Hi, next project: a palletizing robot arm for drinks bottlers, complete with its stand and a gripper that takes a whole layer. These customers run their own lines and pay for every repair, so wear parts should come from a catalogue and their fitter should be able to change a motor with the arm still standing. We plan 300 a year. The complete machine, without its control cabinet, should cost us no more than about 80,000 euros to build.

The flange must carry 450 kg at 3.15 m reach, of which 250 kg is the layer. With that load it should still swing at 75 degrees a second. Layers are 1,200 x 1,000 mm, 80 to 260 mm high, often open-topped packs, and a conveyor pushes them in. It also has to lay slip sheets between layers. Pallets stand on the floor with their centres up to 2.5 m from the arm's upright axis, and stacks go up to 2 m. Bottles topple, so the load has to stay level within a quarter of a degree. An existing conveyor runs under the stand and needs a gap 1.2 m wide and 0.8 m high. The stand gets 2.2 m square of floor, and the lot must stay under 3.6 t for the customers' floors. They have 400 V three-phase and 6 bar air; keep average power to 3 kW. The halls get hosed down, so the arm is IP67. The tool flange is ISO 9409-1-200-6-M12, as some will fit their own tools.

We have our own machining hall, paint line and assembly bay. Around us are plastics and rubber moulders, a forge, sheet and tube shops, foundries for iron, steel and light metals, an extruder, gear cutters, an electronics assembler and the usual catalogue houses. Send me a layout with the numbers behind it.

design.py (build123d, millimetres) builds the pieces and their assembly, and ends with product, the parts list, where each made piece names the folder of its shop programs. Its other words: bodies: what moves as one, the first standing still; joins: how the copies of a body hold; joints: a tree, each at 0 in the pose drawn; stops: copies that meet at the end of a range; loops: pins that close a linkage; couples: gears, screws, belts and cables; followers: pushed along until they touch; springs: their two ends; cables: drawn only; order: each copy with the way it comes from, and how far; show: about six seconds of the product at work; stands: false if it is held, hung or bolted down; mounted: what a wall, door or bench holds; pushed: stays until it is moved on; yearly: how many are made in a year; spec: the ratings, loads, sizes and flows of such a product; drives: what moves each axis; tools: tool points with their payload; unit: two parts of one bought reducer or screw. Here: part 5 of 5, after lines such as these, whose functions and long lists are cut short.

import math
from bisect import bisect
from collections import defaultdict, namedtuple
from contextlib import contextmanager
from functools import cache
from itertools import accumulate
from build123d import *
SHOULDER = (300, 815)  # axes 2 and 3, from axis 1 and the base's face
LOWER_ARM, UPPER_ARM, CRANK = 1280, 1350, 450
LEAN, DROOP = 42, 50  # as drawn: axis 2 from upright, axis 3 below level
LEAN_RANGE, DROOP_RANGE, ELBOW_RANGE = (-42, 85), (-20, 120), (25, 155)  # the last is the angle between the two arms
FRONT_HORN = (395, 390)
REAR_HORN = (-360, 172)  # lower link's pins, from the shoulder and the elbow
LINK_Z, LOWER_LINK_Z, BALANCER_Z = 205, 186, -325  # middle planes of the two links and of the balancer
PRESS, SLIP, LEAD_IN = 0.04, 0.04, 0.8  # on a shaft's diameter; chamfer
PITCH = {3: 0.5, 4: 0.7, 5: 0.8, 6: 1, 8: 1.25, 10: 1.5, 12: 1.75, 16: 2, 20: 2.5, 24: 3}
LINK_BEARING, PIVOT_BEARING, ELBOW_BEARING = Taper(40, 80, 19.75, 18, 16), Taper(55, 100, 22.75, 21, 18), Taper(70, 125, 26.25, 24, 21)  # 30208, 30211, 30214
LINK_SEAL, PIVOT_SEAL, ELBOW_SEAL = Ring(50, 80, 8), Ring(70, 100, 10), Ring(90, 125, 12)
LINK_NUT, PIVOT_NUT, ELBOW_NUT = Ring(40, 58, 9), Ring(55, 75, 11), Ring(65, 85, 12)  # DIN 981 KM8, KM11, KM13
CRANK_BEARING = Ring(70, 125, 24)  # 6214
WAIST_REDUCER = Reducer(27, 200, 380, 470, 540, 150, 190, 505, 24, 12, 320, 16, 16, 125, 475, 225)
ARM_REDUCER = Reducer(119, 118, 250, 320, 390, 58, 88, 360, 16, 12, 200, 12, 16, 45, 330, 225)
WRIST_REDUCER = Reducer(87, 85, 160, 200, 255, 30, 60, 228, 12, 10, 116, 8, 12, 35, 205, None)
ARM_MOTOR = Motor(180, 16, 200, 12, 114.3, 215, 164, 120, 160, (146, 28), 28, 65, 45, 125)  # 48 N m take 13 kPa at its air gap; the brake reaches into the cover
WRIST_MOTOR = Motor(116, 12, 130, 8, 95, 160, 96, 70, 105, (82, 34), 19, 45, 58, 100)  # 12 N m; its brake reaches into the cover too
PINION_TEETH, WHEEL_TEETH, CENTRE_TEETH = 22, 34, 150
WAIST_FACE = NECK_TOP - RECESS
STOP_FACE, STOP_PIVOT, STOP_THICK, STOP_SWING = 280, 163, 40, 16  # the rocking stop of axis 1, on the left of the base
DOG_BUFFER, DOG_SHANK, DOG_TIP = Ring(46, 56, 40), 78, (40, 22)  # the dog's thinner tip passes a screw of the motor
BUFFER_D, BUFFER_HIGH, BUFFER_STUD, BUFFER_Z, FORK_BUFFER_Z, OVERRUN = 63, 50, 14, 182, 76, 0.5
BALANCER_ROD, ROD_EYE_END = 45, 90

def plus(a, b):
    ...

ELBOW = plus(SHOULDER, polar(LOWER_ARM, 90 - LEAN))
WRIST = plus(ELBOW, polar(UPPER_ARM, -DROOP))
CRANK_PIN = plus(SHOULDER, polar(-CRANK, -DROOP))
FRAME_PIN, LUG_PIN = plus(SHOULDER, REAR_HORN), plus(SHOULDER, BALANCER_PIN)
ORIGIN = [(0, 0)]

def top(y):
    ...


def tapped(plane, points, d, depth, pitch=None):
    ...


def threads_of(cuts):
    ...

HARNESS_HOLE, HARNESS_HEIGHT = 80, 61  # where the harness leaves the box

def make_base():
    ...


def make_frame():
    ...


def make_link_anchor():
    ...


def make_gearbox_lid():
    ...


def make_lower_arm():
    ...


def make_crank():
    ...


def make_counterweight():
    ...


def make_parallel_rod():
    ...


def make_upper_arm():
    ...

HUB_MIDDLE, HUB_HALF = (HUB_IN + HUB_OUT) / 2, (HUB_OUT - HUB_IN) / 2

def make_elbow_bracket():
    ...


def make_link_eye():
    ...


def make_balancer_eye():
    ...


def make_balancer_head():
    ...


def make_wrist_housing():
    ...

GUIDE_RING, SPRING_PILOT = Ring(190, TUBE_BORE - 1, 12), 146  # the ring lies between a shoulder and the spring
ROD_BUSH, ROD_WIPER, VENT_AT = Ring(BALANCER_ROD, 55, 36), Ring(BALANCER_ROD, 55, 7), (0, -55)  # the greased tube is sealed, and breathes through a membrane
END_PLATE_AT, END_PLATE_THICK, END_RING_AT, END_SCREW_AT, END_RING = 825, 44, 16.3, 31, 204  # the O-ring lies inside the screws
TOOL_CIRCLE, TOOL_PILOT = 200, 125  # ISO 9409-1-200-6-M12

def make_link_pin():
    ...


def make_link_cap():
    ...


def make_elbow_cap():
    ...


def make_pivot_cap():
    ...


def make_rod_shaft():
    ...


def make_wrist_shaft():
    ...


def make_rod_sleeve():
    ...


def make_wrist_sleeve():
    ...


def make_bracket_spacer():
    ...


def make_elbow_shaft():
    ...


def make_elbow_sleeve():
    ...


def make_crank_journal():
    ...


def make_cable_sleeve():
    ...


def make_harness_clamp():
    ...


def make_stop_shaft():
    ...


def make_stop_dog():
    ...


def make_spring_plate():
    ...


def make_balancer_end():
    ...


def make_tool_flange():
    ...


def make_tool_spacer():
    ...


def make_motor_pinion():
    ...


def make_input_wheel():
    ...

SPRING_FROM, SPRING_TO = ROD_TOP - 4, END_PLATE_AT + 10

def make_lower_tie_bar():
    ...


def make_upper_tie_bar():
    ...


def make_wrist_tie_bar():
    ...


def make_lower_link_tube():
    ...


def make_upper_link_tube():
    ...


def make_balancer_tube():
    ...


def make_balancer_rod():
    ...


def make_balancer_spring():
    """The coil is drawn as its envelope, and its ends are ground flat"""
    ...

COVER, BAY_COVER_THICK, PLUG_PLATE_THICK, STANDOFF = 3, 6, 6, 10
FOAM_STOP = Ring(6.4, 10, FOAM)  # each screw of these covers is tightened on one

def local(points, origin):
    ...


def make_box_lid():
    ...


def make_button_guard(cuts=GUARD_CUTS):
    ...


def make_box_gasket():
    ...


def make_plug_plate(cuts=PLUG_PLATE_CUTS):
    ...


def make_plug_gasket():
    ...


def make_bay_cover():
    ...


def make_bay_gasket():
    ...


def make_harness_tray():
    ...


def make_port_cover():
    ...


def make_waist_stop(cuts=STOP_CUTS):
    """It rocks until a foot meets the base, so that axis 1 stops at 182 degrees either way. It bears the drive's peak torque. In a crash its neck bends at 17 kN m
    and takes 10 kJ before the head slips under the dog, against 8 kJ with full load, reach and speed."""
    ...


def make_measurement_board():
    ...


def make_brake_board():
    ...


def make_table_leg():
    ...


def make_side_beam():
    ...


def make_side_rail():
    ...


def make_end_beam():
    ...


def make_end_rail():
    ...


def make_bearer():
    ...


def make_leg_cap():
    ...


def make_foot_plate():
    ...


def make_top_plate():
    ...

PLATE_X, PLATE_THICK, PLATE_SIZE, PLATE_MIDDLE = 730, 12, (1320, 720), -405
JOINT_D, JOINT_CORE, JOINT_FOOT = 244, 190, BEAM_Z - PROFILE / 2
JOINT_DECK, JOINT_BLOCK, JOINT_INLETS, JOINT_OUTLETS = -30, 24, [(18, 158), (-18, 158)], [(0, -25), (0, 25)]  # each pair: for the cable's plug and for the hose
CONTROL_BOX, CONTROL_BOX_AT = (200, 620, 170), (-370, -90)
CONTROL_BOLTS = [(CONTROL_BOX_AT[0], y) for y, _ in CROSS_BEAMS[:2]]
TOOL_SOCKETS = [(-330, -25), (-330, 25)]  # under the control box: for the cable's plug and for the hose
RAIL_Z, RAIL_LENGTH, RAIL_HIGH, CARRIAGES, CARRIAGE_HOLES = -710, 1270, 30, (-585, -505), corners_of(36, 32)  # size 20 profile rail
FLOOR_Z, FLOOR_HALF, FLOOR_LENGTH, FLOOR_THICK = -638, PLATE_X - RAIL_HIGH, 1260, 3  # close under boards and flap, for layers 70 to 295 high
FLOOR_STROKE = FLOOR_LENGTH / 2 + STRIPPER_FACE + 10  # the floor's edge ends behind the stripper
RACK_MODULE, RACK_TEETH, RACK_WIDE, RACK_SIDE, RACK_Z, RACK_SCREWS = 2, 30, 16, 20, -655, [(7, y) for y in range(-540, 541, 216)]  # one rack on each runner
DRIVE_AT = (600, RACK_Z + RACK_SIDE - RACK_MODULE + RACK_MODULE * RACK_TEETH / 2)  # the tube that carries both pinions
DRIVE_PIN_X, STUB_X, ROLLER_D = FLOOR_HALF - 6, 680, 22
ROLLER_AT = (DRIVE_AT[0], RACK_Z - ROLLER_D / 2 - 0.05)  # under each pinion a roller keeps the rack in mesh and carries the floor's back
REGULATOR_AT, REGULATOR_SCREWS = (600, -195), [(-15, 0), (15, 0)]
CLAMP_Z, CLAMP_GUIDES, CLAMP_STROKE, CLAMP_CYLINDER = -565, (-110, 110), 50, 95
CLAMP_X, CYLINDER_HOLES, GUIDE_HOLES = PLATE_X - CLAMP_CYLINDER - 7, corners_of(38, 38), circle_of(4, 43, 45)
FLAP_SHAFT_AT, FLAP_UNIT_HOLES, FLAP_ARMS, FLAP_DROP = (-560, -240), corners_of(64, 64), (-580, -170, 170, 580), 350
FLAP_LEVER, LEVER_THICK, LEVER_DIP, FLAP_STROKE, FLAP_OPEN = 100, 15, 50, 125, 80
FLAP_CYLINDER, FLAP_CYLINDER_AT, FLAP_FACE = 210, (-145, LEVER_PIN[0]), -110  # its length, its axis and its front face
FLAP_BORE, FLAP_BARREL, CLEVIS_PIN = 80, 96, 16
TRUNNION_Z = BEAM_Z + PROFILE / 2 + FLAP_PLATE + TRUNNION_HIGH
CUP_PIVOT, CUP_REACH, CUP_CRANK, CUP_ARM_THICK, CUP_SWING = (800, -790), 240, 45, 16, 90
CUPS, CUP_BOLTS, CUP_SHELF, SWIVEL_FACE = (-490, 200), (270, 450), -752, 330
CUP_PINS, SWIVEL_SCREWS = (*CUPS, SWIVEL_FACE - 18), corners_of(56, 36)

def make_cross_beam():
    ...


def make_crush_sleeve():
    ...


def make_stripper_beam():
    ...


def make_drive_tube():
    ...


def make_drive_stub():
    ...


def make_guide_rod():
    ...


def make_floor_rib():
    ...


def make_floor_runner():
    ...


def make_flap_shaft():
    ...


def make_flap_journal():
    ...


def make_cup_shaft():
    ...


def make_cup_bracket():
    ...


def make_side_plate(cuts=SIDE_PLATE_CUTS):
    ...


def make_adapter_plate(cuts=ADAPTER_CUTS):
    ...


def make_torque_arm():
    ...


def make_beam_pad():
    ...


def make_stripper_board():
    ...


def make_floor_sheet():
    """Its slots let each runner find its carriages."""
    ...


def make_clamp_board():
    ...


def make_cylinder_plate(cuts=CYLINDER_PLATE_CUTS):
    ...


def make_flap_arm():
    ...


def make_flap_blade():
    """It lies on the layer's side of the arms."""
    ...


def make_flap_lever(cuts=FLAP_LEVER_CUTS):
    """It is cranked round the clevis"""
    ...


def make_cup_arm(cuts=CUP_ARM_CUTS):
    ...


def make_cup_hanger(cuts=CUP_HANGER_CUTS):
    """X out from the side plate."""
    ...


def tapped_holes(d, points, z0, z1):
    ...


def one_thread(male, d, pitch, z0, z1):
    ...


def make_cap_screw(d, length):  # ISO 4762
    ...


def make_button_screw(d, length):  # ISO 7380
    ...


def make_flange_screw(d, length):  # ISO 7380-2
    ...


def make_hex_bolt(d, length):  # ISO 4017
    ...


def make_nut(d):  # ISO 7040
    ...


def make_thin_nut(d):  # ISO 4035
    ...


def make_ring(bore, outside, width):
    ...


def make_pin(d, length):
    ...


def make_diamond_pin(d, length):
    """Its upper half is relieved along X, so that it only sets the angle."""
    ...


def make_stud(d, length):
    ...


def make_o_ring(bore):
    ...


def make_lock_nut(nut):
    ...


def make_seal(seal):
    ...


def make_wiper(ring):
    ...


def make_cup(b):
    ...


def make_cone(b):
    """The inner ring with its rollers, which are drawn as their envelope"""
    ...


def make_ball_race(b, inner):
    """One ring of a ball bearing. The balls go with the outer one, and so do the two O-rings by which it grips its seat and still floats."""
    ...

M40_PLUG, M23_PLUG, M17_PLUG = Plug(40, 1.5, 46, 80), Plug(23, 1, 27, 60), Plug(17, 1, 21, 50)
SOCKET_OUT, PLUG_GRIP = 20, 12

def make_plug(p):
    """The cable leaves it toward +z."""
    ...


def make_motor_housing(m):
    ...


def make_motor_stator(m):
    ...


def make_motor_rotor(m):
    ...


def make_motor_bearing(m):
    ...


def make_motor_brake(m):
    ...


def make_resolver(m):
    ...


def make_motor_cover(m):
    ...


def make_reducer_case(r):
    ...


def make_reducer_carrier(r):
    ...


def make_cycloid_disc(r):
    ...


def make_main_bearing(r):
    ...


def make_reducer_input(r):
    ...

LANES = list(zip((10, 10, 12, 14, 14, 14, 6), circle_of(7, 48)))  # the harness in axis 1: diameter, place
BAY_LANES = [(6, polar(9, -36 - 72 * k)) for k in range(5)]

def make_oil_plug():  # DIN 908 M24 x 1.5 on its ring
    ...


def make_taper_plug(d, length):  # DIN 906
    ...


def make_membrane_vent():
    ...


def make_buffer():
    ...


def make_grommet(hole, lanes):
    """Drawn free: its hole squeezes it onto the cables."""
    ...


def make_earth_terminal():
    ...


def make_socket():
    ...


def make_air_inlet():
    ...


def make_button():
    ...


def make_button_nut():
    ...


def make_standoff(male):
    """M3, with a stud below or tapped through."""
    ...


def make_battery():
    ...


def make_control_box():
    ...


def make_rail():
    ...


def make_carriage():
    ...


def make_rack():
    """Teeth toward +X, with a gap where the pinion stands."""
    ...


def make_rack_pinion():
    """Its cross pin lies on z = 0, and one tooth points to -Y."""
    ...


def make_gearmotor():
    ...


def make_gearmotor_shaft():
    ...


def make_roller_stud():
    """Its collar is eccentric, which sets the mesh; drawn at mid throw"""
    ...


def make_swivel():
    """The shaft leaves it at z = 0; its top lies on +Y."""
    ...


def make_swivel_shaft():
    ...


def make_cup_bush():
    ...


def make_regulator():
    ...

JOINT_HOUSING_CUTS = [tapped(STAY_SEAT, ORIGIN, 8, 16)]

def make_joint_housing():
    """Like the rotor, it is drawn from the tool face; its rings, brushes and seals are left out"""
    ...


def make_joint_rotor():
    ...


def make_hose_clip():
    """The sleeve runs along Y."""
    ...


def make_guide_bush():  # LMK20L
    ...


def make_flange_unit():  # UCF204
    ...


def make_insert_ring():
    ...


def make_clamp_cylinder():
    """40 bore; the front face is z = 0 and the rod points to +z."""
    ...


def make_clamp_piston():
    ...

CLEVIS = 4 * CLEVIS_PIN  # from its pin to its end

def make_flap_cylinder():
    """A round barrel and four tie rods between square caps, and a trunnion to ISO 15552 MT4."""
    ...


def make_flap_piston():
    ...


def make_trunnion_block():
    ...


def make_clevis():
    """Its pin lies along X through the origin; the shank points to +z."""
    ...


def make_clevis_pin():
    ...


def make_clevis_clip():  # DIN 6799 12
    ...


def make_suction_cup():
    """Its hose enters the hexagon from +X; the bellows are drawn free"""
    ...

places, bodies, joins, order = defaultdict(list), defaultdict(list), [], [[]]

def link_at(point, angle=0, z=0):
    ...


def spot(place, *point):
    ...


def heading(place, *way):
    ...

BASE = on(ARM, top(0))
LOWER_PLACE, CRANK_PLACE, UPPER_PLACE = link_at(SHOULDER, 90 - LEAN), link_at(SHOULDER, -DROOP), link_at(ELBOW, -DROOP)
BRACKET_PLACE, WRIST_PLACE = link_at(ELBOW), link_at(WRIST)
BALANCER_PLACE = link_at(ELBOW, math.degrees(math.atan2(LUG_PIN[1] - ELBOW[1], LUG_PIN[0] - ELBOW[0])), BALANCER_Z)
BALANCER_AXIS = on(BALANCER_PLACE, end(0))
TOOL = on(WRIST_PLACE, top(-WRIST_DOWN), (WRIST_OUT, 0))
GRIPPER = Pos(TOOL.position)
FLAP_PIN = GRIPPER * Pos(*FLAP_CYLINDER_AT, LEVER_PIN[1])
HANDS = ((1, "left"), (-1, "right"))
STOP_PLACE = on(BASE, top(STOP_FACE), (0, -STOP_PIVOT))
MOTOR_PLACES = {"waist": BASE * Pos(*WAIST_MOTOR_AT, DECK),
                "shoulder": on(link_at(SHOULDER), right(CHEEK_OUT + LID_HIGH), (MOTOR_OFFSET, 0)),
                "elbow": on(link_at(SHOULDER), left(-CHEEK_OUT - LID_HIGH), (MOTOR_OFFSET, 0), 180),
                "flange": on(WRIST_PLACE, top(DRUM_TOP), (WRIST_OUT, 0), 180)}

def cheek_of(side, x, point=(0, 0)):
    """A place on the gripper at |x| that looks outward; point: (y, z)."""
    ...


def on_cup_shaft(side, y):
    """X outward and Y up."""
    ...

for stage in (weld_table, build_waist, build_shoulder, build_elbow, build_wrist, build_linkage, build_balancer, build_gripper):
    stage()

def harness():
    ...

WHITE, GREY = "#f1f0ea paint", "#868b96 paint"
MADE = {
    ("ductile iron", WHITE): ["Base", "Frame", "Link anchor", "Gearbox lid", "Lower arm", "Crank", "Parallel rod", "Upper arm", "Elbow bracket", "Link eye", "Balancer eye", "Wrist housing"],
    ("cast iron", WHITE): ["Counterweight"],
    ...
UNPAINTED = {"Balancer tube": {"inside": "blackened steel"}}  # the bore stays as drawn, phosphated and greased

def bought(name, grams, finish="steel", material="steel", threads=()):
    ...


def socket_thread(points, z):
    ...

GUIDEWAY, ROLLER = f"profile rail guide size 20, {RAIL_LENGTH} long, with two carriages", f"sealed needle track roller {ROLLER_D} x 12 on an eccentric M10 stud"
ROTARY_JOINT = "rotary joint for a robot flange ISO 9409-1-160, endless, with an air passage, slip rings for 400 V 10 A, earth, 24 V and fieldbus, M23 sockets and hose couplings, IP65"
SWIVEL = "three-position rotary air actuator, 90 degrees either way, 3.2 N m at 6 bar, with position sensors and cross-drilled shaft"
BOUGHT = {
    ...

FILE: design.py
    "Roller stud": bought(ROLLER, 55, threads=one_thread(True, 10, 1.5, -PLATE_THICK - 14, 0.5 - PLATE_THICK)), "Rack roller": bought(ROLLER, 25),
    "Swivel": bought(SWIVEL, 1250, "aluminium", "aluminium", threads_of([tapped(top(CUP_SHELF - CUP_PIVOT[1]), [plus((0, 30), p) for p in SWIVEL_SCREWS], 6, 12)])), "Swivel shaft": bought(SWIVEL, 95),
    "Filter regulator": bought("air filter and pressure regulator G1/4, 0.5 to 8 bar, with gauge", 400, "aluminium", "aluminium", tapped_holes(6, REGULATOR_SCREWS, 0, 14)),
    "Rotary joint housing": bought(ROTARY_JOINT, 4500, "black paint", "aluminium", threads_of(JOINT_HOUSING_CUTS) + socket_thread(JOINT_INLETS, JOINT_DECK)),
    "Rotary joint rotor": bought(ROTARY_JOINT, 7000, "aluminium", "aluminium", socket_thread(JOINT_OUTLETS, JOINT_FOOT - SOCKET_OUT)),
    **{f"Plug M{p.thread}": bought(f"keyed round connector M{p.thread}, cable plug, {rating}, IP67", grams, "zinc steel", "zinc", one_thread(False, p.thread, p.pitch, 0, PLUG_GRIP))
       for p, rating, grams in ((M40_PLUG, "630 V 70 A", 320), (M23_PLUG, "630 V 30 A", 110), (M17_PLUG, "60 V 3 A", 50))},
    "Clevis": bought("rod clevis DIN 71752 G16x32, M16x1.5", 300, "zinc steel", threads=one_thread(False, CLEVIS_PIN, 1.5, CLEVIS, 2 * CLEVIS_PIN)),
    "Clevis pin": bought("headed clevis pin 16 x 38 with groove", 70, "zinc steel"), "Clevis clip": {"bought": "DIN6799 12"},
    "Trunnion block": bought("trunnion support ISO 15552 AT4 for 80 bore, with bush", 110, "aluminium", "aluminium"),
    "Gear washer 11x34": bought("washer DIN 440 11 x 34 x 3", 19),
    "Gear screw M10x20": bought("button head screw M10x20 with thread lock patch", 16, "blackened steel", threads=one_thread(True, 10, PITCH[10], -20, 0)),
    "Flange screw M6x16": bought("flanged button head screw ISO 7380-2 M6x16", 5, "zinc steel", threads=one_thread(True, 6, PITCH[6], -16, 0)),
    **{f"Sealing screw M{d}x{length}": bought(f"socket cap screw M{d}x{length} with O-ring under the head", d - 2, material="stainless steel", threads=one_thread(True, d, PITCH[d], -length, 0)) for d, length in ((3, 8), (4, 10))},
    "Hose clip": bought("P-clip for a 22 mm sleeve", 20, "aluminium", "aluminium"),
    "Guide ring": bought("piston guide ring 190 x 209 x 12, bronze with graphite", 600, "bronze", "bronze"),
    "Guide bush": bought("long flanged linear ball bush LMK20L", 260),
    "Cup bush": bought("flanged plain bush 20 x 23 x 16.5, flange 30, plastic", 3, "black plastic", "POM"),
    "Rod bush": bought("sintered bush 45 x 55 x 36", 190, "bronze", "sintered bronze"),
    "Rod wiper": bought("press-in rod wiper with sealing lip {} x {} x {} NBR".format(*ROD_WIPER), 15, "black rubber", "rubber NBR"),
    "Membrane vent": bought("screw-in membrane vent M12x1.5 with its O-ring, IP68", 3, "black plastic", "PA66", one_thread(True, 12, 1.5, -10, 0)),
    "Suction cup": bought("bellows vacuum cup 60 for slip sheets, with side port and M8 stud", 50, "black rubber", "aluminium", one_thread(True, 8, 1.25, -12, 0)),
    "Control box": bought("enclosure 620 x 200 x 170 with 24 V valve terminal, vacuum ejector, fieldbus I/O, 0.75 kW inverter, M23 socket and hose coupling", 12000, GREY,
                          threads=tapped_holes(10, local(CONTROL_BOLTS, CONTROL_BOX_AT), 0, 24) + socket_thread(local(TOOL_SOCKETS, CONTROL_BOX_AT), -SOCKET_OUT)),
    "Spring pin 10x70": bought("spring pin ISO 8752 10 x 70", 28), "Spring pin 6x40": bought("spring pin ISO 8752 6 x 40", 6),
    "Gasket stop": bought("spacer ring {} x {} x {}".format(*FOAM_STOP), 0.7, material="stainless steel"),
    "Stop spring": bought("wave spring washer 51 x 62", 4, material="spring steel"),
    "Buffer": bought(f"solid polyurethane buffer {BUFFER_D} x {BUFFER_HIGH}, 90 Shore A, 40 kN, with M12 stud", 250, "#e6dfc4 plastic", "TPU", one_thread(True, 12, PITCH[12], -BUFFER_STUD, 0)),
    "Dog buffer": bought("polyurethane sleeve {} x {} x {}, 95 Shore A".format(*DOG_BUFFER), 40, "#e6dfc4 plastic", "TPU"),
    "Oil plug": bought("screw plug DIN 908 M24x1.5 with sealing ring", 65, "blackened steel", threads=one_thread(True, 24, 1.5, -12, 0)),
    "Taper plug M20x1.5": bought("taper screw plug DIN 906 M20x1.5 with sealant", 19, "zinc steel", threads=one_thread(True, 20, 1.5, -10, 0)),
    "Taper plug M10x1": bought("taper screw plug DIN 906 M10x1 with sealant", 4, "zinc steel", threads=one_thread(True, 10, 1, -8, 0)),

    **{f"Diamond pin {d}x{length}": bought(f"relieved locating pin {d} x {length}", grams) for d, length, grams in ((20, 40, 75), (12, 28, 18), (10, 24, 11), (8, 24, 7))},
    "End cap": bought("end cap seal 35 x 7 NBR", 9, "black rubber", "rubber NBR"),
    "Harness grommet": bought(f"split sealing grommet {HARNESS_HOLE} for seven cables", 85, "black rubber", "rubber NBR"),
    "Bay grommet": bought("split sealing grommet 30 for five cables", 12, "black rubber", "rubber NBR"),
    "Earth terminal": bought("ring terminal M6 for 6 mm2, with toothed washer", 3, "copper", "tinned copper"),
    "Harness socket": bought("heavy-duty modular bulkhead connector 24 B with its gasket, keyed, 630 V, power contacts 70 A, IP67", 380, "aluminium", "aluminium"),
    "Air inlet": bought("bulkhead push-in fitting M16x1.5 for 10 mm hose", 45, "brass", "brass", one_thread(True, 16, 1.5, -24, 0)),
    "Brake release button": bought("sealed push button 16 mm, 24 V 3 A, IP67", 14, threads=one_thread(True, 16, 1, -27, 0)),
    "Button nut": bought("panel nut M16x1", 3, threads=one_thread(False, 16, 1, 0, 3)),
    "Spacer": bought("hexagon standoff M3 x 10", 2, "brass", "brass", tapped_holes(3, ORIGIN, 0, STANDOFF)),
    "Standoff": bought("hexagon standoff M3 x 10, male and female", 2, "brass", "brass", tapped_holes(3, ORIGIN, STANDOFF, 3) + one_thread(True, 3, 0.5, -6, 0)),
    "Backup battery": bought("lithium primary battery pack 7.2 V 1.2 Ah with holder, protection and plug", 45, "black plastic", "ABS")}


# ================================================================ Joints
UPRIGHT, ACROSS = [0, 0, 1], [1, 0, 0]


def hinge(name, on_body, moves, place, axis=ACROSS, **words):
    return {"name": name, "type": "hinge", "on": on_body, "moves": moves, "at": spot(place), "axis": axis, **words}


def slide(name, on_body, place, axis, **words):
    return {**hinge(name, on_body, name, place, axis, **words), "type": "slide"}


def closing(first, second, place, **words):
    return {"between": [first, second], "at": spot(place), "axis": ACROSS, **words}


def pose(seconds, waist=0, shoulder=0, elbow=0, gripping=False, floor=0, cups=-CUP_SWING):
    hands = {f"{hand} {part}": value for _, hand in HANDS for part, value in (("clamp", CLAMP_STROKE * gripping), ("cups", cups))}
    return {"move": {"waist": waist, "shoulder": shoulder, "elbow": elbow, "flange": -waist, "floor": floor, "flap piston": FLAP_STROKE * gripping, **hands}, "seconds": seconds}


def from_drawn(ends, drawn):
    return [angle - drawn for angle in ends]


def copies_of(name, piece):
    return [place * piece for place in places[name]]


if __name__ == "__main__":
    assembly = Compound(children=[
        *copies_of("Foot plate", make_foot_plate()),  # Foot plate
        *copies_of("Table leg", make_table_leg()),  # Table leg
        *copies_of("Leg cap", make_leg_cap()),  # Leg cap
        *copies_of("Side rail", make_side_rail()),  # Side rail
        *copies_of("Side beam", make_side_beam()),  # Side beam
        *copies_of("End rail", make_end_rail()),  # End rail
        *copies_of("End beam", make_end_beam()),  # End beam
        *copies_of("Bearer", make_bearer()),  # Bearer
        *copies_of("Top plate", make_top_plate()),  # Top plate
        *copies_of("Dowel 20x40", make_pin(20, 40)),  # Dowel 20x40
        *copies_of("Diamond pin 20x40", make_diamond_pin(20, 40)),  # Diamond pin 20x40
        *copies_of("Frame", make_frame()),  # Frame
        *copies_of("Stop dog", make_stop_dog()),  # Stop dog
        *copies_of("Dog buffer", make_ring(DOG_BUFFER.bore - 1, *DOG_BUFFER[1:])),  # Dog buffer
        *copies_of("Set screw M10x16", make_stud(10, 16)),  # Set screw M10x16
        *copies_of("Elbow seal", make_seal(ELBOW_SEAL)),  # Elbow seal
        *copies_of("Waist reducer case", make_reducer_case(WAIST_REDUCER)),  # Waist reducer case
        *copies_of("Waist reducer carrier", make_reducer_carrier(WAIST_REDUCER)),  # Waist reducer carrier
        *copies_of("Waist reducer input", make_reducer_input(WAIST_REDUCER)),  # Waist reducer input
        *copies_of("Waist reducer disc", make_cycloid_disc(WAIST_REDUCER)),  # Waist reducer disc
        *copies_of("Waist reducer main bearing", make_main_bearing(WAIST_REDUCER)),  # Waist reducer main bearing
        *copies_of("O-ring 475x3.5", make_o_ring(475)),  # O-ring 475x3.5
        *copies_of("Cap screw M12x60", make_cap_screw(12, 60)),  # Cap screw M12x60
        *copies_of("Base", make_base()),  # Base
        *copies_of("Cable sleeve", make_cable_sleeve()),  # Cable sleeve
        *copies_of("Taper plug M10x1", make_taper_plug(10, 8)),  # Taper plug M10x1
        *copies_of("Cap screw M16x110", make_cap_screw(16, 110)),  # Cap screw M16x110
        *copies_of("Harness tray", make_harness_tray()),  # Harness tray
        *copies_of("Washer M24", make_ring(25, 44, 4)),  # Washer M24
        *copies_of("Hexagon bolt M24x110", make_hex_bolt(24, 110)),  # Hexagon bolt M24x110
        *copies_of("Waist stop", make_waist_stop()),  # Waist stop
        *copies_of("Stop spring", make_ring(51, 62, 1)),  # Stop spring
        *copies_of("Stop shaft", make_stop_shaft()),  # Stop shaft
        *copies_of("Harness clamp", make_harness_clamp()),  # Harness clamp
        *copies_of("Cap screw M6x16", make_cap_screw(6, 16)),  # Cap screw M6x16
        *copies_of("Harness grommet", make_grommet(HARNESS_HOLE, LANES)),  # Harness grommet
        *copies_of("Taper plug M20x1.5", make_taper_plug(20, 10)),  # Taper plug M20x1.5
        *copies_of("O-ring 125x3.5", make_o_ring(125)),  # O-ring 125x3.5
        *copies_of("Arm motor rotor", make_motor_rotor(ARM_MOTOR)),  # Arm motor rotor
        *copies_of("Arm motor housing", make_motor_housing(ARM_MOTOR)),  # Arm motor housing
        *copies_of("Arm motor stator", make_motor_stator(ARM_MOTOR)),  # Arm motor stator
        *copies_of("Arm motor brake", make_motor_brake(ARM_MOTOR)),  # Arm motor brake
        *copies_of("Arm motor resolver", make_resolver(ARM_MOTOR)),  # Arm motor resolver
        *copies_of("Arm motor cover", make_motor_cover(ARM_MOTOR)),  # Arm motor cover
        *copies_of("Arm motor bearing", make_motor_bearing(ARM_MOTOR)),  # Arm motor bearing
        *copies_of("Cap screw M4x50", make_cap_screw(4, 50)),  # Cap screw M4x50
        *copies_of("Motor pinion", make_motor_pinion()),  # Motor pinion
        *copies_of("Gear washer 11x34", make_ring(11, 34, 3)),  # Gear washer 11x34
        *copies_of("Gear screw M10x20", make_button_screw(10, 20)),  # Gear screw M10x20
        *copies_of("Cap screw M12x30", make_cap_screw(12, 30)),  # Cap screw M12x30
        *copies_of("Plug M40", make_plug(M40_PLUG)),  # Plug M40
        *copies_of("Plug M23", make_plug(M23_PLUG)),  # Plug M23
        *copies_of("Plug M17", make_plug(M17_PLUG)),  # Plug M17
        *copies_of("Earth terminal", make_earth_terminal()),  # Earth terminal
        *copies_of("Button screw M6x12", make_button_screw(6, 12)),  # Button screw M6x12
        *copies_of("Plug gasket", make_plug_gasket()),  # Plug gasket
        *copies_of("Plug plate", make_plug_plate()),  # Plug plate
        *copies_of("Harness socket", make_socket()),  # Harness socket
        *copies_of("Sealing screw M4x10", make_cap_screw(4, 10)),  # Sealing screw M4x10
        *copies_of("Air inlet", make_air_inlet()),  # Air inlet
        *copies_of("Thin nut M16x1.5", make_thin_nut(16)),  # Thin nut M16x1.5
        *copies_of("Box gasket", make_box_gasket()),  # Box gasket
        *copies_of("Gasket stop", make_ring(*FOAM_STOP)),  # Gasket stop
        *copies_of("Box lid", make_box_lid()),  # Box lid
        *copies_of("Brake release button", make_button()),  # Brake release button
        *copies_of("Button nut", make_button_nut()),  # Button nut
        *copies_of("Button guard", make_button_guard()),  # Button guard
        *copies_of("Spacer", make_standoff(False)),  # Spacer
        *copies_of("Sealing screw M3x8", make_cap_screw(3, 8)),  # Sealing screw M3x8
        *copies_of("Brake board", make_brake_board()),  # Brake board
        *copies_of("Cap screw M3x6", make_cap_screw(3, 6)),  # Cap screw M3x6
        *copies_of("Button screw M6x16", make_button_screw(6, 16)),  # Button screw M6x16
        *copies_of("Bay grommet", make_grommet(30, BAY_LANES)),  # Bay grommet
        *copies_of("Standoff", make_standoff(True)),  # Standoff
        *copies_of("Measurement board", make_measurement_board()),  # Measurement board
        *copies_of("Backup battery", make_battery()),  # Backup battery
        *copies_of("Cap screw M3x8", make_cap_screw(3, 8)),  # Cap screw M3x8
        *copies_of("Bay gasket", make_bay_gasket()),  # Bay gasket
        *copies_of("Bay cover", make_bay_cover()),  # Bay cover
        *copies_of("Port cover", make_port_cover()),  # Port cover
        *copies_of("Buffer", make_buffer()),  # Buffer
        *copies_of("Lower arm", make_lower_arm()),  # Lower arm
        *copies_of("Crank bearing outer ring", make_ball_race(CRANK_BEARING, False)),  # Crank bearing outer ring
        *copies_of("Crank bearing inner ring", make_ball_race(CRANK_BEARING, True)),  # Crank bearing inner ring
        *copies_of("Lower tie bar", make_lower_tie_bar()),  # Lower tie bar
        *copies_of("Elbow bearing cup", make_cup(ELBOW_BEARING)),  # Elbow bearing cup
        *copies_of("Elbow bearing cone", make_cone(ELBOW_BEARING)),  # Elbow bearing cone
        *copies_of("Crank", make_crank()),  # Crank
        *copies_of("Crank journal", make_crank_journal()),  # Crank journal
        *copies_of("Counterweight", make_counterweight()),  # Counterweight
        *copies_of("Cap screw M16x100", make_cap_screw(16, 100)),  # Cap screw M16x100
        *copies_of("Parallel rod", make_parallel_rod()),  # Parallel rod
        *copies_of("Pivot bearing cup", make_cup(PIVOT_BEARING)),  # Pivot bearing cup
        *copies_of("Pivot bearing cone", make_cone(PIVOT_BEARING)),  # Pivot bearing cone
        *copies_of("Pivot seal", make_seal(PIVOT_SEAL)),  # Pivot seal
        *copies_of("Rod shaft", make_rod_shaft()),  # Rod shaft
        *copies_of("Rod sleeve", make_rod_sleeve()),  # Rod sleeve
        *copies_of("Pivot nut", make_lock_nut(PIVOT_NUT)),  # Pivot nut
        *copies_of("Pivot cap", make_pivot_cap()),  # Pivot cap
        *copies_of("Arm reducer case", make_reducer_case(ARM_REDUCER)),  # Arm reducer case
        *copies_of("Arm reducer carrier", make_reducer_carrier(ARM_REDUCER)),  # Arm reducer carrier
        *copies_of("Arm reducer input", make_reducer_input(ARM_REDUCER)),  # Arm reducer input
        *copies_of("Arm reducer disc", make_cycloid_disc(ARM_REDUCER)),  # Arm reducer disc
        *copies_of("Arm reducer main bearing", make_main_bearing(ARM_REDUCER)),  # Arm reducer main bearing
        *copies_of("O-ring 330x3.5", make_o_ring(330)),  # O-ring 330x3.5
        *copies_of("O-ring 225x3.5", make_o_ring(225)),  # O-ring 225x3.5
        *copies_of("Cap screw M12x50", make_cap_screw(12, 50)),  # Cap screw M12x50
        *copies_of("Cap screw M16x120", make_cap_screw(16, 120)),  # Cap screw M16x120
        *copies_of("Input wheel", make_input_wheel()),  # Input wheel
        *copies_of("Dowel 8x24", make_pin(8, 24)),  # Dowel 8x24
        *copies_of("Diamond pin 8x24", make_diamond_pin(8, 24)),  # Diamond pin 8x24
        *copies_of("Gearbox lid", make_gearbox_lid()),  # Gearbox lid
        *copies_of("O-ring 400x3.5", make_o_ring(400)),  # O-ring 400x3.5
        *copies_of("Cap screw M8x30", make_cap_screw(8, 30)),  # Cap screw M8x30
        *copies_of("Oil plug", make_oil_plug()),  # Oil plug
        *copies_of("Upper arm", make_upper_arm()),  # Upper arm
        *copies_of("Upper tie bar", make_upper_tie_bar()),  # Upper tie bar
        *copies_of("Elbow shaft", make_elbow_shaft()),  # Elbow shaft
        *copies_of("Elbow sleeve", make_elbow_sleeve()),  # Elbow sleeve
        *copies_of("Bracket spacer", make_bracket_spacer()),  # Bracket spacer
        *copies_of("Elbow nut", make_lock_nut(ELBOW_NUT)),  # Elbow nut
        *copies_of("Wrist housing", make_wrist_housing()),  # Wrist housing
        *copies_of("Wrist tie bar", make_wrist_tie_bar()),  # Wrist tie bar
        *copies_of("Wrist reducer case", make_reducer_case(WRIST_REDUCER)),  # Wrist reducer case
        *copies_of("Wrist reducer carrier", make_reducer_carrier(WRIST_REDUCER)),  # Wrist reducer carrier
        *copies_of("Wrist reducer input", make_reducer_input(WRIST_REDUCER)),  # Wrist reducer input
        *copies_of("Wrist reducer disc", make_cycloid_disc(WRIST_REDUCER)),  # Wrist reducer disc
        *copies_of("Wrist reducer main bearing", make_main_bearing(WRIST_REDUCER)),  # Wrist reducer main bearing
        *copies_of("O-ring 205x3.5", make_o_ring(205)),  # O-ring 205x3.5
        *copies_of("Cap screw M10x50", make_cap_screw(10, 50)),  # Cap screw M10x50
        *copies_of("Torque arm", make_torque_arm()),  # Torque arm
        *copies_of("Lock nut M6", make_nut(6)),  # Lock nut M6
        *copies_of("O-ring 100x3.5", make_o_ring(100)),  # O-ring 100x3.5
        *copies_of("Wrist motor rotor", make_motor_rotor(WRIST_MOTOR)),  # Wrist motor rotor
        *copies_of("Wrist motor housing", make_motor_housing(WRIST_MOTOR)),  # Wrist motor housing
        *copies_of("Wrist motor stator", make_motor_stator(WRIST_MOTOR)),  # Wrist motor stator
        *copies_of("Wrist motor brake", make_motor_brake(WRIST_MOTOR)),  # Wrist motor brake
        *copies_of("Wrist motor resolver", make_resolver(WRIST_MOTOR)),  # Wrist motor resolver
        *copies_of("Wrist motor cover", make_motor_cover(WRIST_MOTOR)),  # Wrist motor cover
        *copies_of("Wrist motor bearing", make_motor_bearing(WRIST_MOTOR)),  # Wrist motor bearing
        *copies_of("Cap screw M8x25", make_cap_screw(8, 25)),  # Cap screw M8x25
        *copies_of("Cap screw M6x20", make_cap_screw(6, 20)),  # Cap screw M6x20
        *copies_of("End cap", make_pin(WRIST_REDUCER.shaft + 0.3, 7)),  # End cap
        *copies_of("Tool flange", make_tool_flange()),  # Tool flange
        *copies_of("Diamond pin 12x28", make_diamond_pin(12, 28)),  # Diamond pin 12x28
        *copies_of("Wrist shaft", make_wrist_shaft()),  # Wrist shaft
        *copies_of("Wrist sleeve", make_wrist_sleeve()),  # Wrist sleeve
        *copies_of("Lower link tube", make_lower_link_tube()),  # Lower link tube
        *copies_of("Link eye", make_link_eye()),  # Link eye
        *copies_of("Spring pin 10x70", make_pin(10, 70)),  # Spring pin 10x70
        *copies_of("Link bearing cup", make_cup(LINK_BEARING)),  # Link bearing cup
        *copies_of("Link bearing cone", make_cone(LINK_BEARING)),  # Link bearing cone
        *copies_of("Link seal", make_seal(LINK_SEAL)),  # Link seal
        *copies_of("Link pin", make_link_pin()),  # Link pin
        *copies_of("Link nut", make_lock_nut(LINK_NUT)),  # Link nut
        *copies_of("Link cap", make_link_cap()),  # Link cap
        *copies_of("Link anchor", make_link_anchor()),  # Link anchor
        *copies_of("Cap screw M16x50", make_cap_screw(16, 50)),  # Cap screw M16x50
        *copies_of("Upper link tube", make_upper_link_tube()),  # Upper link tube
        *copies_of("Elbow bracket", make_elbow_bracket()),  # Elbow bracket
        *copies_of("Elbow cap", make_elbow_cap()),  # Elbow cap
        *copies_of("Balancer head", make_balancer_head()),  # Balancer head
        *copies_of("Balancer tube", make_balancer_tube()),  # Balancer tube
        *copies_of("Spring plate", make_spring_plate()),  # Spring plate
        *copies_of("Guide ring", make_ring(*GUIDE_RING)),  # Guide ring
        *copies_of("Balancer rod", make_balancer_rod()),  # Balancer rod
        *copies_of("Cap screw M20x55", make_cap_screw(20, 55)),  # Cap screw M20x55
        *copies_of("Balancer spring", make_balancer_spring()),  # Balancer spring
        *copies_of("Balancer end", make_balancer_end()),  # Balancer end
        *copies_of("Rod bush", make_ring(BALANCER_ROD + 0.08, ROD_BUSH[1] + PRESS, ROD_BUSH[2])),  # Rod bush
        *copies_of("Rod wiper", make_wiper(ROD_WIPER)),  # Rod wiper
        *copies_of("Membrane vent", make_membrane_vent()),  # Membrane vent
        *copies_of("O-ring 204x3.5", make_o_ring(END_RING)),  # O-ring 204x3.5
        *copies_of("Button screw M10x20", make_button_screw(10, 20)),  # Button screw M10x20
        *copies_of("Stud M20x60", make_stud(20, 60)),  # Stud M20x60
        *copies_of("Balancer eye", make_balancer_eye()),  # Balancer eye
        *copies_of("Tool spacer", make_tool_spacer()),  # Tool spacer
        *copies_of("Cross beam", make_cross_beam()),  # Cross beam
        *copies_of("Crush sleeve", make_crush_sleeve()),  # Crush sleeve
        *copies_of("Adapter plate", make_adapter_plate()),  # Adapter plate
        *copies_of("Dowel 10x24", make_pin(10, 24)),  # Dowel 10x24
        *copies_of("Diamond pin 10x24", make_diamond_pin(10, 24)),  # Diamond pin 10x24
        *copies_of("Rotary joint rotor", make_joint_rotor()),  # Rotary joint rotor
        *copies_of("Rotary joint housing", make_joint_housing()),  # Rotary joint housing
        *copies_of("Cap screw M10x160", make_cap_screw(10, 160)),  # Cap screw M10x160
        *copies_of("Washer M10", make_ring(10.5, 20, 2)),  # Washer M10
        *copies_of("Lock nut M10", make_nut(10)),  # Lock nut M10
        *copies_of("Control box", make_control_box()),  # Control box
        *copies_of("Cap screw M10x100", make_cap_screw(10, 100)),  # Cap screw M10x100
        *copies_of("Stripper beam", make_stripper_beam()),  # Stripper beam
        *copies_of("Stripper board", make_stripper_board()),  # Stripper board
        *copies_of("Flap shaft", make_flap_shaft()),  # Flap shaft
        *copies_of("Flap lever", make_flap_lever()),  # Flap lever
        *copies_of("Flap arm", make_flap_arm()),  # Flap arm
        *copies_of("Flap journal", make_flap_journal()),  # Flap journal
        *copies_of("Flap blade", make_flap_blade()),  # Flap blade
        *copies_of("Side plate", make_side_plate()),  # Side plate
        *copies_of("Profile rail", make_rail()),  # Profile rail
        *copies_of("Cap screw M5x16", make_cap_screw(5, 16)),  # Cap screw M5x16
        *copies_of("Carriage", make_carriage()),  # Carriage
        *copies_of("Dowel 12x28", make_pin(12, 28)),  # Dowel 12x28
        *copies_of("Roller stud", make_roller_stud()),  # Roller stud
        *copies_of("Rack roller", make_ring(10.06, ROLLER_D, 12)),  # Rack roller
        *copies_of("Clamp cylinder", make_clamp_cylinder()),  # Clamp cylinder
        *copies_of("Clamp piston", make_clamp_piston()),  # Clamp piston
        *copies_of("Cap screw M6x25", make_cap_screw(6, 25)),  # Cap screw M6x25
        *copies_of("Guide bush", make_guide_bush()),  # Guide bush
        *copies_of("Guide rod", make_guide_rod()),  # Guide rod
        *copies_of("Clamp board", make_clamp_board()),  # Clamp board
        *copies_of("Button screw M8x20", make_button_screw(8, 20)),  # Button screw M8x20
        *copies_of("Flange bearing housing", make_flange_unit()),  # Flange bearing housing
        *copies_of("Flange bearing inner ring", make_insert_ring()),  # Flange bearing inner ring
        *copies_of("Set screw M6x6", make_stud(6, 6)),  # Set screw M6x6
        *copies_of("Button screw M10x25", make_button_screw(10, 25)),  # Button screw M10x25
        *copies_of("Button screw M8x30", make_button_screw(8, 30)),  # Button screw M8x30
        *copies_of("Beam pad", make_beam_pad()),  # Beam pad
        *copies_of("Hose clip", make_hose_clip()),  # Hose clip
        *copies_of("Swivel", make_swivel()),  # Swivel
        *copies_of("Swivel shaft", make_swivel_shaft()),  # Swivel shaft
        *copies_of("Cup bracket", make_cup_bracket()),  # Cup bracket
        *copies_of("Button screw M8x16", make_button_screw(8, 16)),  # Button screw M8x16
        *copies_of("Cup shaft", make_cup_shaft()),  # Cup shaft
        *copies_of("Spring pin 6x40", make_pin(6, 40)),  # Spring pin 6x40
        *copies_of("Cup arm", make_cup_arm()),  # Cup arm
        *copies_of("Cup hanger", make_cup_hanger()),  # Cup hanger
        *copies_of("Cup bush", make_cup_bush()),  # Cup bush
        *copies_of("Suction cup", make_suction_cup()),  # Suction cup
        *copies_of("Filter regulator", make_regulator()),  # Filter regulator
        *copies_of("Drive tube", make_drive_tube()),  # Drive tube
        *copies_of("Drive stub", make_drive_stub()),  # Drive stub
        *copies_of("Button screw M10x40", make_button_screw(10, 40)),  # Button screw M10x40
        *copies_of("Gearmotor", make_gearmotor()),  # Gearmotor
        *copies_of("Gearmotor shaft", make_gearmotor_shaft()),  # Gearmotor shaft
        *copies_of("Button screw M10x30", make_button_screw(10, 30)),  # Button screw M10x30
        *copies_of("Rack pinion", make_rack_pinion()),  # Rack pinion
        *copies_of("Floor sheet", make_floor_sheet()),  # Floor sheet
        *copies_of("Floor rib", make_floor_rib()),  # Floor rib
        *copies_of("Floor runner", make_floor_runner()),  # Floor runner
        *copies_of("Rack", make_rack()),  # Rack
        *copies_of("Cap screw M5x12", make_cap_screw(5, 12)),  # Cap screw M5x12
        *copies_of("Flange screw M6x16", make_flange_screw(6, 16)),  # Flange screw M6x16
        *copies_of("Cylinder plate", make_cylinder_plate()),  # Cylinder plate
        *copies_of("Flap cylinder", make_flap_cylinder()),  # Flap cylinder
        *copies_of("Flap piston", make_flap_piston()),  # Flap piston
        *copies_of("Trunnion block", make_trunnion_block()),  # Trunnion block
        *copies_of("Cap screw M10x40", make_cap_screw(10, 40)),  # Cap screw M10x40
        *copies_of("Clevis", make_clevis()),  # Clevis
        *copies_of("Cap screw M10x110", make_cap_screw(10, 110)),  # Cap screw M10x110
        *copies_of("Clevis pin", make_clevis_pin()),  # Clevis pin
        *copies_of("Clevis clip", make_clevis_clip()),  # Clevis clip
    ])

MAIN_AXES = ("waist", "shoulder", "elbow")
product = {
    "name": "Four-axis palletizing robot arm with layer gripper, on its table",
    "yearly": 300,
    "pieces": {**{name: {"folder": name.lower().replace(" ", "_").replace("-", "_"), "material": material, "finish": finish, **UNPAINTED.get(name, {})}
                  for (material, finish), names in MADE.items() for name in names}, **BOUGHT},
    "bodies": dict(bodies),
    "joins": joins,
    "joints": [
        hinge("waist", "stand", "frame", BASE * Pos(0, 0, WAIST_FACE + 100), UPRIGHT, range=[-180, 180]),
        # The ranges of shoulder and elbow are reached only together: the controller limits the angle between the arms
        # and keeps the gripper off the table
        hinge("shoulder", "frame", "lower arm", LOWER_PLACE, range=from_drawn(LEAN_RANGE, LEAN), after={"elbow": sum(LEAN_RANGE) / 2 - DROOP}),
        hinge("elbow", "frame", "crank", CRANK_PLACE, range=from_drawn(DROOP_RANGE, DROOP)),  # axis 3 is driven at the shoulder, through crank and rod
        hinge("elbow pivot", "lower arm", "upper arm", UPPER_PLACE),
        hinge("wrist pivot", "upper arm", "wrist", WRIST_PLACE),
        hinge("flange", "wrist", "tool", TOOL, UPRIGHT, range=[-300, 300]),
        hinge("rod pivot", "crank", "parallel rod", link_at(CRANK_PIN)),
        hinge("bracket pivot", "upper arm", "bracket", link_at(ELBOW, 0, HUB_MIDDLE)),
        hinge("lower link pivot", "frame", "lower link", link_at(FRAME_PIN, 0, LOWER_LINK_Z)),
        hinge("upper link pivot", "bracket", "upper link", link_at(plus(ELBOW, FRONT_HORN), 0, LINK_Z)),
        hinge("balancer pivot", "upper arm", "balancer", BALANCER_PLACE),
        slide("balancer rod", "balancer", BALANCER_AXIS * Pos(0, 0, END_PLATE_AT), heading(BALANCER_AXIS, 0, 0, 1)),
        hinge("stop", "stand", "stop", STOP_PLACE, range=[-STOP_SWING, STOP_SWING], holds_by=["Stop spring-1", "Waist stop-1"]),
        hinge("waist input", "frame", "waist input", BASE * Pos(0, 0, WAIST_FACE + 100), UPRIGHT),
        *(hinge(f"{axis} input", "frame", f"{axis} input", link_at(SHOULDER, 0, z)) for axis, z in (("shoulder", 265), ("elbow", -265))),
        *(hinge(f"{axis} rotor", "frame", f"{axis} rotor", MOTOR_PLACES[axis], UPRIGHT if axis == "waist" else ACROSS) for axis in MAIN_AXES),
        hinge("flange rotor", "wrist", "flange rotor", MOTOR_PLACES["flange"], UPRIGHT),
        slide("floor", "tool", GRIPPER * Pos(0, sum(CARRIAGES) / 2, RAIL_Z), [0, 1, 0], range=[0, FLOOR_STROKE], after={"flange": -90}),  # turned clear of the table
        hinge("floor pinion", "tool", "floor pinion", cheek_of(1, PLATE_X, DRIVE_AT)),
        *(hinge(f"{hand} roller", "tool", f"{hand} roller", cheek_of(side, FLOOR_HALF + RACK_WIDE / 2, ROLLER_AT)) for side, hand in HANDS),
        *(hinge(f"{hand} cups", "tool", f"{hand} cups", on_cup_shaft(side, SWIVEL_FACE), [0, side, 0], range=[-CUP_SWING, CUP_SWING]) for side, hand in HANDS),
        *(slide(name, "tool", cheek_of(side, CLAMP_X, (0, CLAMP_Z)), [-side, 0, 0], range=[0, CLAMP_STROKE]) for name, side in (("left clamp", 1), ("right clamp", -1))),
        hinge("flap cylinder", "tool", "flap cylinder", GRIPPER * Pos(*FLAP_CYLINDER_AT, TRUNNION_Z)),
        slide("flap piston", "flap cylinder", GRIPPER * Pos(*FLAP_CYLINDER_AT, FLAP_FACE), UPRIGHT, range=[0, FLAP_STROKE]),
        hinge("flap", "tool", "flap", cheek_of(1, 0, FLAP_SHAFT_AT))],
    "stops": [{"joint": "stop", "at": angle, "between": ["Waist stop-1", "Base-1"]} for angle in (-STOP_SWING, STOP_SWING)],
    "followers": [{"joint": "stop", "between": ["Waist stop-1", "Dog buffer-1"], "pushed": True}],
    "loops": [
        closing("parallel rod", "upper arm", UPPER_PLACE * Pos(-CRANK, 0)),
        closing("lower link", "bracket", link_at(plus(ELBOW, REAR_HORN), 0, LOWER_LINK_Z)),
        closing("upper link", "wrist", link_at(plus(WRIST, FRONT_HORN), 0, LINK_Z)),
        closing("balancer rod", "frame", link_at(LUG_PIN, 0, BALANCER_Z)),
        closing("flap", "flap piston", FLAP_PIN)],

    "couples": [
        {"follows": "waist input", "drive": "waist", "ratio": WAIST_REDUCER.ratio, "between": ["Waist reducer input-1", "Waist reducer carrier-1"], "unit": True},
        {"follows": "waist rotor", "drive": "waist input", "ratio": -CENTRE_TEETH / PINION_TEETH, "between": ["Motor pinion-1", "Waist reducer input-1"]},
        *(couple for k, axis in enumerate(MAIN_AXES[1:], 1) for couple in (
            {"follows": f"{axis} input", "drive": axis, "ratio": ARM_REDUCER.ratio, "between": [f"Arm reducer input-{k}", f"Arm reducer carrier-{k}"], "unit": True},
            {"follows": f"{axis} rotor", "drive": f"{axis} input", "ratio": -WHEEL_TEETH / PINION_TEETH, "between": [f"Motor pinion-{k + 1}", f"Input wheel-{k}"]})),
        {"follows": "flange rotor", "drive": "flange", "ratio": WRIST_REDUCER.ratio, "between": ["Wrist reducer input-1", "Wrist reducer carrier-1"], "unit": True},
        {"follows": "floor pinion", "drive": "floor", "ratio": 360 / (math.pi * RACK_MODULE * RACK_TEETH), "between": ["Rack pinion-1", "Rack-1"]}],
    # With 450 kg on the flange the elbow holds up to 6,850 N m, and the shoulder up to 6,950 N m more than its balancer; 48 N m x 184 x 0.8 gives 7,060.
    # The arm motors give their rated torque without a break up to 49 degrees a second; faster moves are the short ones of a cycle.
    # With more than 250 kg on the flange the controller holds axes 1 to 3 to 85 degrees a second.
    "drives": [
        *({"joint": axis, "by": [f"Arm motor stator-{k}", f"Arm motor rotor-{k}"], "rated": rated, "peak": peak, "speed": 95, "brake": True}
          for k, (axis, rated, peak) in enumerate(zip(MAIN_AXES, (4900, 7000, 7000), (12000, 17500, 17500)), 1)),
        {"joint": "flange", "by": ["Wrist motor stator-1", "Wrist motor rotor-1"], "rated": 880, "peak": 2000, "speed": 240, "brake": True},
        {"joint": "floor", "by": ["Gearmotor-1", "Gearmotor shaft-1"], "rated": 1040, "peak": 1560, "speed": 580, "brake": True},
        *({"joint": name, "by": [f"Clamp cylinder-{k}", f"Clamp piston-{k}"], "rated": 680, "peak": 750, "speed": 200} for k, name in ((1, "left clamp"), (2, "right clamp"))),
        *({"joint": f"{hand} cups", "by": [f"Swivel-{k}", f"Swivel shaft-{k}"], "rated": 2.7, "peak": 3.2, "speed": 120} for k, (_, hand) in enumerate(HANDS, 1)),
        {"joint": "flap piston", "by": ["Flap cylinder-1", "Flap piston-1"], "rated": 2450, "peak": 2720, "speed": 200}],
    "tools": [{"on": "Tool flange-1", "at": spot(TOOL), "payload_kg": 250}],  # the layer alone: with the gripper of about 200 kg it makes the flange's 450
    "springs": [{"copy": "Balancer spring-1", "from": ["balancer rod", spot(BALANCER_AXIS, 0, 0, SPRING_FROM)], "to": ["balancer", spot(BALANCER_AXIS, 0, 0, SPRING_TO)]}],
    # Supply rails, all from the controller's cabinet through the two sockets on the base:
    #   400 V three-phase from drives 1 to 3, 24 A rated and 60 A peak: one 14 mm cable (4 x 4 mm2, brake and thermistor pairs) to each arm motor.
    #   400 V three-phase from drive 4, 7 A rated and 17 A peak: the 12 mm cable to the wrist motor.
    #   24 V 5 A for the four brakes, from the cabinet's brake output, which the stop circuit cuts: pin 2 of the brake board's inlet.
    #   24 V 5 A for releasing them by hand, from the cabinet's power supply and not cut by a stop: pin 1; each guarded button frees one brake.
    #   24 V 0.3 A and the serial bus: a 6 mm cable to the measurement board, which excites and reads the four resolvers
    #   through one 6 mm lead each; on its 7.2 V battery it pulses them and keeps their turn counts for ten months.
    #   24 V 2 A, 400 V 2.5 A and the fieldbus: the 10 mm cable to the rotary joint, and a lead from there to the gripper's control box, which drives the gear motor and the valves.
    #   Air at 6 bar: the blue hose through the rotary joint to the control box, and from its valves to the cylinders and cups.
    #   Earth: from the power socket to a screw of its own in the base, and by a core of each power cable to the motors and, over two rings of the joint, the control box.
    # The stop buttons are on cabinet and pendant; their two channels cut the drives' power and the brakes' 24 V.
    "cables": harness(),
    "order": order[0],  # the harness is drawn in before the split grommets and the covers, and the oil goes in last
    "show": [
        pose(0.9, gripping=True), pose(1.2, 0, -32, -44, True), pose(1.6, 90, -32, -44, True), pose(1.1, 90, 6, -14, True), pose(2, 90, 6, -14, True, FLOOR_STROKE),
        pose(1, 90, -25, -40, False, FLOOR_STROKE), pose(2, 0, -25, -40, cups=CUP_SWING), pose(1.1, cups=CUP_SWING), pose(0.8, cups=0)],
    "stands": False,
    "mounted": [f"Foot plate-{k}" for k in range(1, 5)],  # each by four M20 anchors
    "spec": {"grams": 2310000 + 750000 + 200000,
             "volts": 400, "watts": 3000, "ip": 67, "mates": [["Tool flange-1", f"PCD {TOOL_CIRCLE}"]]}}  # mean power; the IP number is the arm's, and the gripper is open
